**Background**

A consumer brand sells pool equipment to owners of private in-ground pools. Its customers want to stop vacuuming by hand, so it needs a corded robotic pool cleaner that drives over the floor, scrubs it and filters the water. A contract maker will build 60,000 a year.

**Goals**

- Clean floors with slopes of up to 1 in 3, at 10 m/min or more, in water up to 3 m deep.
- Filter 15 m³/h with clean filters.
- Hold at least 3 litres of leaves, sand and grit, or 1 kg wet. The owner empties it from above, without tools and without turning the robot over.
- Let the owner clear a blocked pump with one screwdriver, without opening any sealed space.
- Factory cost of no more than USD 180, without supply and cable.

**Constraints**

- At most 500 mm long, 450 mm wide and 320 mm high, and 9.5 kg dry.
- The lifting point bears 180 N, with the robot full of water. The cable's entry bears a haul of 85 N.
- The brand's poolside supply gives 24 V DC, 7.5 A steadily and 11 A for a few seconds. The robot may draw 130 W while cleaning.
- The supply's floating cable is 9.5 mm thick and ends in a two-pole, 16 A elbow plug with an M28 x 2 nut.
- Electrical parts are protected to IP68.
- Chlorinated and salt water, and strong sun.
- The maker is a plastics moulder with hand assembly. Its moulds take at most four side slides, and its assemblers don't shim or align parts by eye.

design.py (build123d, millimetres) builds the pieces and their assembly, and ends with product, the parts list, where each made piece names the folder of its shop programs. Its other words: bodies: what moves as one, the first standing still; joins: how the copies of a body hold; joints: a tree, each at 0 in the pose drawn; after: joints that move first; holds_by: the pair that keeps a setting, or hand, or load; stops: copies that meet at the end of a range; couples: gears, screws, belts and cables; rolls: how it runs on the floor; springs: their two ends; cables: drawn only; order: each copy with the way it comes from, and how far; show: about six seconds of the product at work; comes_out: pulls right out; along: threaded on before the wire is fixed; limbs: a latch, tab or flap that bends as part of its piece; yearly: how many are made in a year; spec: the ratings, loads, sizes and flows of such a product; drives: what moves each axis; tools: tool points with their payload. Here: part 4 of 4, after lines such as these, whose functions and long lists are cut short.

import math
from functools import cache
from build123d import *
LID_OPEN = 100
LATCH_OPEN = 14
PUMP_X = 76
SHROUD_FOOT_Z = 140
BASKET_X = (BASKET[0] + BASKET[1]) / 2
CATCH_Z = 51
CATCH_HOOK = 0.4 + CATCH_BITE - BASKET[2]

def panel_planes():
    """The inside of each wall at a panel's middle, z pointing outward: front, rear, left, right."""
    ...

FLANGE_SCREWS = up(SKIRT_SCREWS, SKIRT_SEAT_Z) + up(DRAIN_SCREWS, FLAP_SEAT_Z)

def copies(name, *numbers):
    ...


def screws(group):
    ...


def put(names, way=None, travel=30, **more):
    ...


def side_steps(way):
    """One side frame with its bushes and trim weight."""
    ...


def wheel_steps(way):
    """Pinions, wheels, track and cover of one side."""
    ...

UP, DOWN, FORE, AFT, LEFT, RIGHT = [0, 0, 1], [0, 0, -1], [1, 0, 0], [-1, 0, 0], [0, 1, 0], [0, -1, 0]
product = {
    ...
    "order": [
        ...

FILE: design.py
        {"group": "box top", "steps": [
            put("Box cover-1"), put("@pump motors", DOWN, 60), put(screws("plate"), DOWN, 90), put("Gland O-ring-1", UP),
            put(["Shaft seal-2", "Diverter seal-1", "Gland-1", "Cable socket-1"], UP, 50), put(["Gland nut-1", "Socket nut-1"], DOWN, 70),
        ]},
        {"group": "motor unit", "steps": [
            put("Motor box-1"), put("Control board-1", path=[[0, -6, 14], [0, 0, 100]]), put(screws("board"), UP, 90),
            put("@drive motor", path=[[0, 30, 0], [0, 0, 90]]), put(screws("bracket"), UP, 90),
            put("Shaft seal-1", RIGHT), put("Cord seal-1", UP),
            put("@box top", UP, 100), put(screws("box"), UP), put("Impeller-1", UP), put("M4 screw-5", UP), put("Shroud-1", UP, 50), put(screws("shroud"), UP, 50),
            put("Diverter pinion-1", UP, 50), put("Diverter-1", UP),
        ]},
        put(["Inlet skirt-1", "Drain flap-1"], DOWN, 70), put(copies("Flange screw", *range(1, len(FLANGE_SCREWS) + 1)), DOWN, 70),
        put(copies("Float", 1, 2), UP, 200), put("Well frame-1", UP),
        put("Shell-1", path=[[-12, 0, 3], [-60, 0, 0], [0, 0, 150]]), put(screws("shell"), UP, 40), put(screws("arm -1"), RIGHT), put(screws("arm 1"), LEFT),
        put("Right grille-1", RIGHT), put(screws("grille -1"), LEFT), put("Left grille-1", LEFT), put(screws("grille 1"), RIGHT),
        put("@motor unit", UP, 200), put(screws("unit"), DOWN),
        put("Duct floor-1", UP, 80), put("Duct-1", UP, 80), put(screws("duct"), UP, 100), put("Duct cap-1", UP), put(screws("cap"), UP),
        {"group": "plug", "steps": [put(["Cable plug-1", "Plug nut-1"]), put("Plug O-ring-1", DOWN)]},
        put("@plug", UP, 70),
        {"group": "handle", "steps": [put("Handle-1"), put("Handle grip-1", DOWN)]},
        {"group": "nose", "steps": [put("Nose-1"), put("Window-1", AFT), put("@handle", UP, 60), put(screws("handle"), DOWN)]},
        put("@nose", UP, 200), put([*screws("nose"), *copies("Long screw", 1, 2)], DOWN, 70), put("Lamp-1", AFT, 12),
        put("Cable clamp-1", path=[[-10, 0, 0], [0, 0, 60]]), put(screws("clamp"), AFT, 20),
        # The bush comes threaded on the cable, which enters the deck through its slot
        put("Deck-1", UP, 70), put(screws("deck"), UP), put("Cable bush-1", UP),
        *side_steps(-1), *side_steps(1),
        {"group": "front brush", "steps": [put("Brush core-1"), put("Front roller-1", RIGHT, 150), put("Front roller-2", LEFT, 150)]},
        {"group": "rear brush", "steps": [put("Brush core-2"), put("Rear roller-1", RIGHT, 150), put("Rear roller-2", LEFT, 150)]},
        put(["@front brush", "@rear brush"], DOWN, 80), put(["Front axle-1", "Rear axle-1"], LEFT, 380),
        *wheel_steps(-1), *wheel_steps(1),
        *({"group": f"{size} filter {n}", "steps": [put(f"{size} mesh-{n}"), put(f"{size} panel-{n}", UP)]} for size in ("Long", "Short") for n in (1, 2)),
        {"group": "bottom", "steps": [put("Basket bottom-1"), put("Inlet valve-1", DOWN, 55)]},
        {"group": "basket", "steps": [
            put("Basket-1"),
            *(put(f"@{name}", path=[list(plane.z_dir * -9), [0, 0, 200]]) for name, plane in zip(("Long filter 1", "Long filter 2", "Short filter 1", "Short filter 2"), panel_planes())),
            put("Basket handle-1", UP), put("Pin-1", AFT), put("Pin-2", FORE),
            put("@bottom", turn={"at": [BASKET_X, CATCH_HOOK, CATCH_Z], "axis": FORE, "angle": -4}, path=[[0, -2.3, 0], [0, 0, -70]]),
            put("Pin-3", AFT), put("Pin-4", FORE),
        ]},
        put("@basket", UP, 220),
        {"group": "channel", "steps": [put("Lid channel-1"), put(copies("Lid float", 1, 2), UP, 50)]},
        {"group": "lid", "steps": [
            put("Lid-1"), put("Top grille-1", DOWN), put(screws("top grille"), DOWN), put("Latch-1", DOWN), put("Latch spring-1", DOWN), put("Latch seat-1", DOWN),
            put(screws("latch"), DOWN), put("@channel", DOWN, 60), put(screws("channel"), DOWN, 50),
        ]},
        put("@lid", UP, 80), put("Hinge pin-1", RIGHT), put("Hinge pin-2", LEFT),
    ],
    "show": [
        {"move": {"drive": 1100, "impeller": 2880}, "seconds": 1.8, "steady": True},
        {"move": {"diverter": 90, "impeller": 4320}, "seconds": 0.7},
        {"move": {"diverter": 0, "drive": 0, "impeller": 6480}, "seconds": 1.3},
        {"move": {"latch": LATCH_OPEN}, "seconds": 0.3},
        {"move": {"lid": LID_OPEN}, "seconds": 0.9},
        {"move": {"basket handle": 90}, "seconds": 0.4},
        {"move": {"basket": 230}, "seconds": 1},
    ],
    "spec": {
        "size": [442, 400, None], "grams": 8350, "volts": 24, "watts": 130, "ip": 68,
        # It is lifted full of water by its handle, and hauled to the pool's edge by its cable
        "loads": [{"on": "Handle-1", "newtons": 180, "way": [0.68, 0, 0.73], "at": [155, 0, 252]}, {"on": "Cable clamp-1", "newtons": 85, "way": UP}],
        "flows": [
            {"of": "water", "bar": 0.07, "in": [PUMP_X + 25, 0, SHROUD_FOOT_Z], "out": out, "open": {"diverter": angle}, "bore": 15}
            for angle, out in ((0, [-135, 0, 245]), (90, [53, -128, 205]), (-90, [53, 128, 205]))
        ],
    },
}
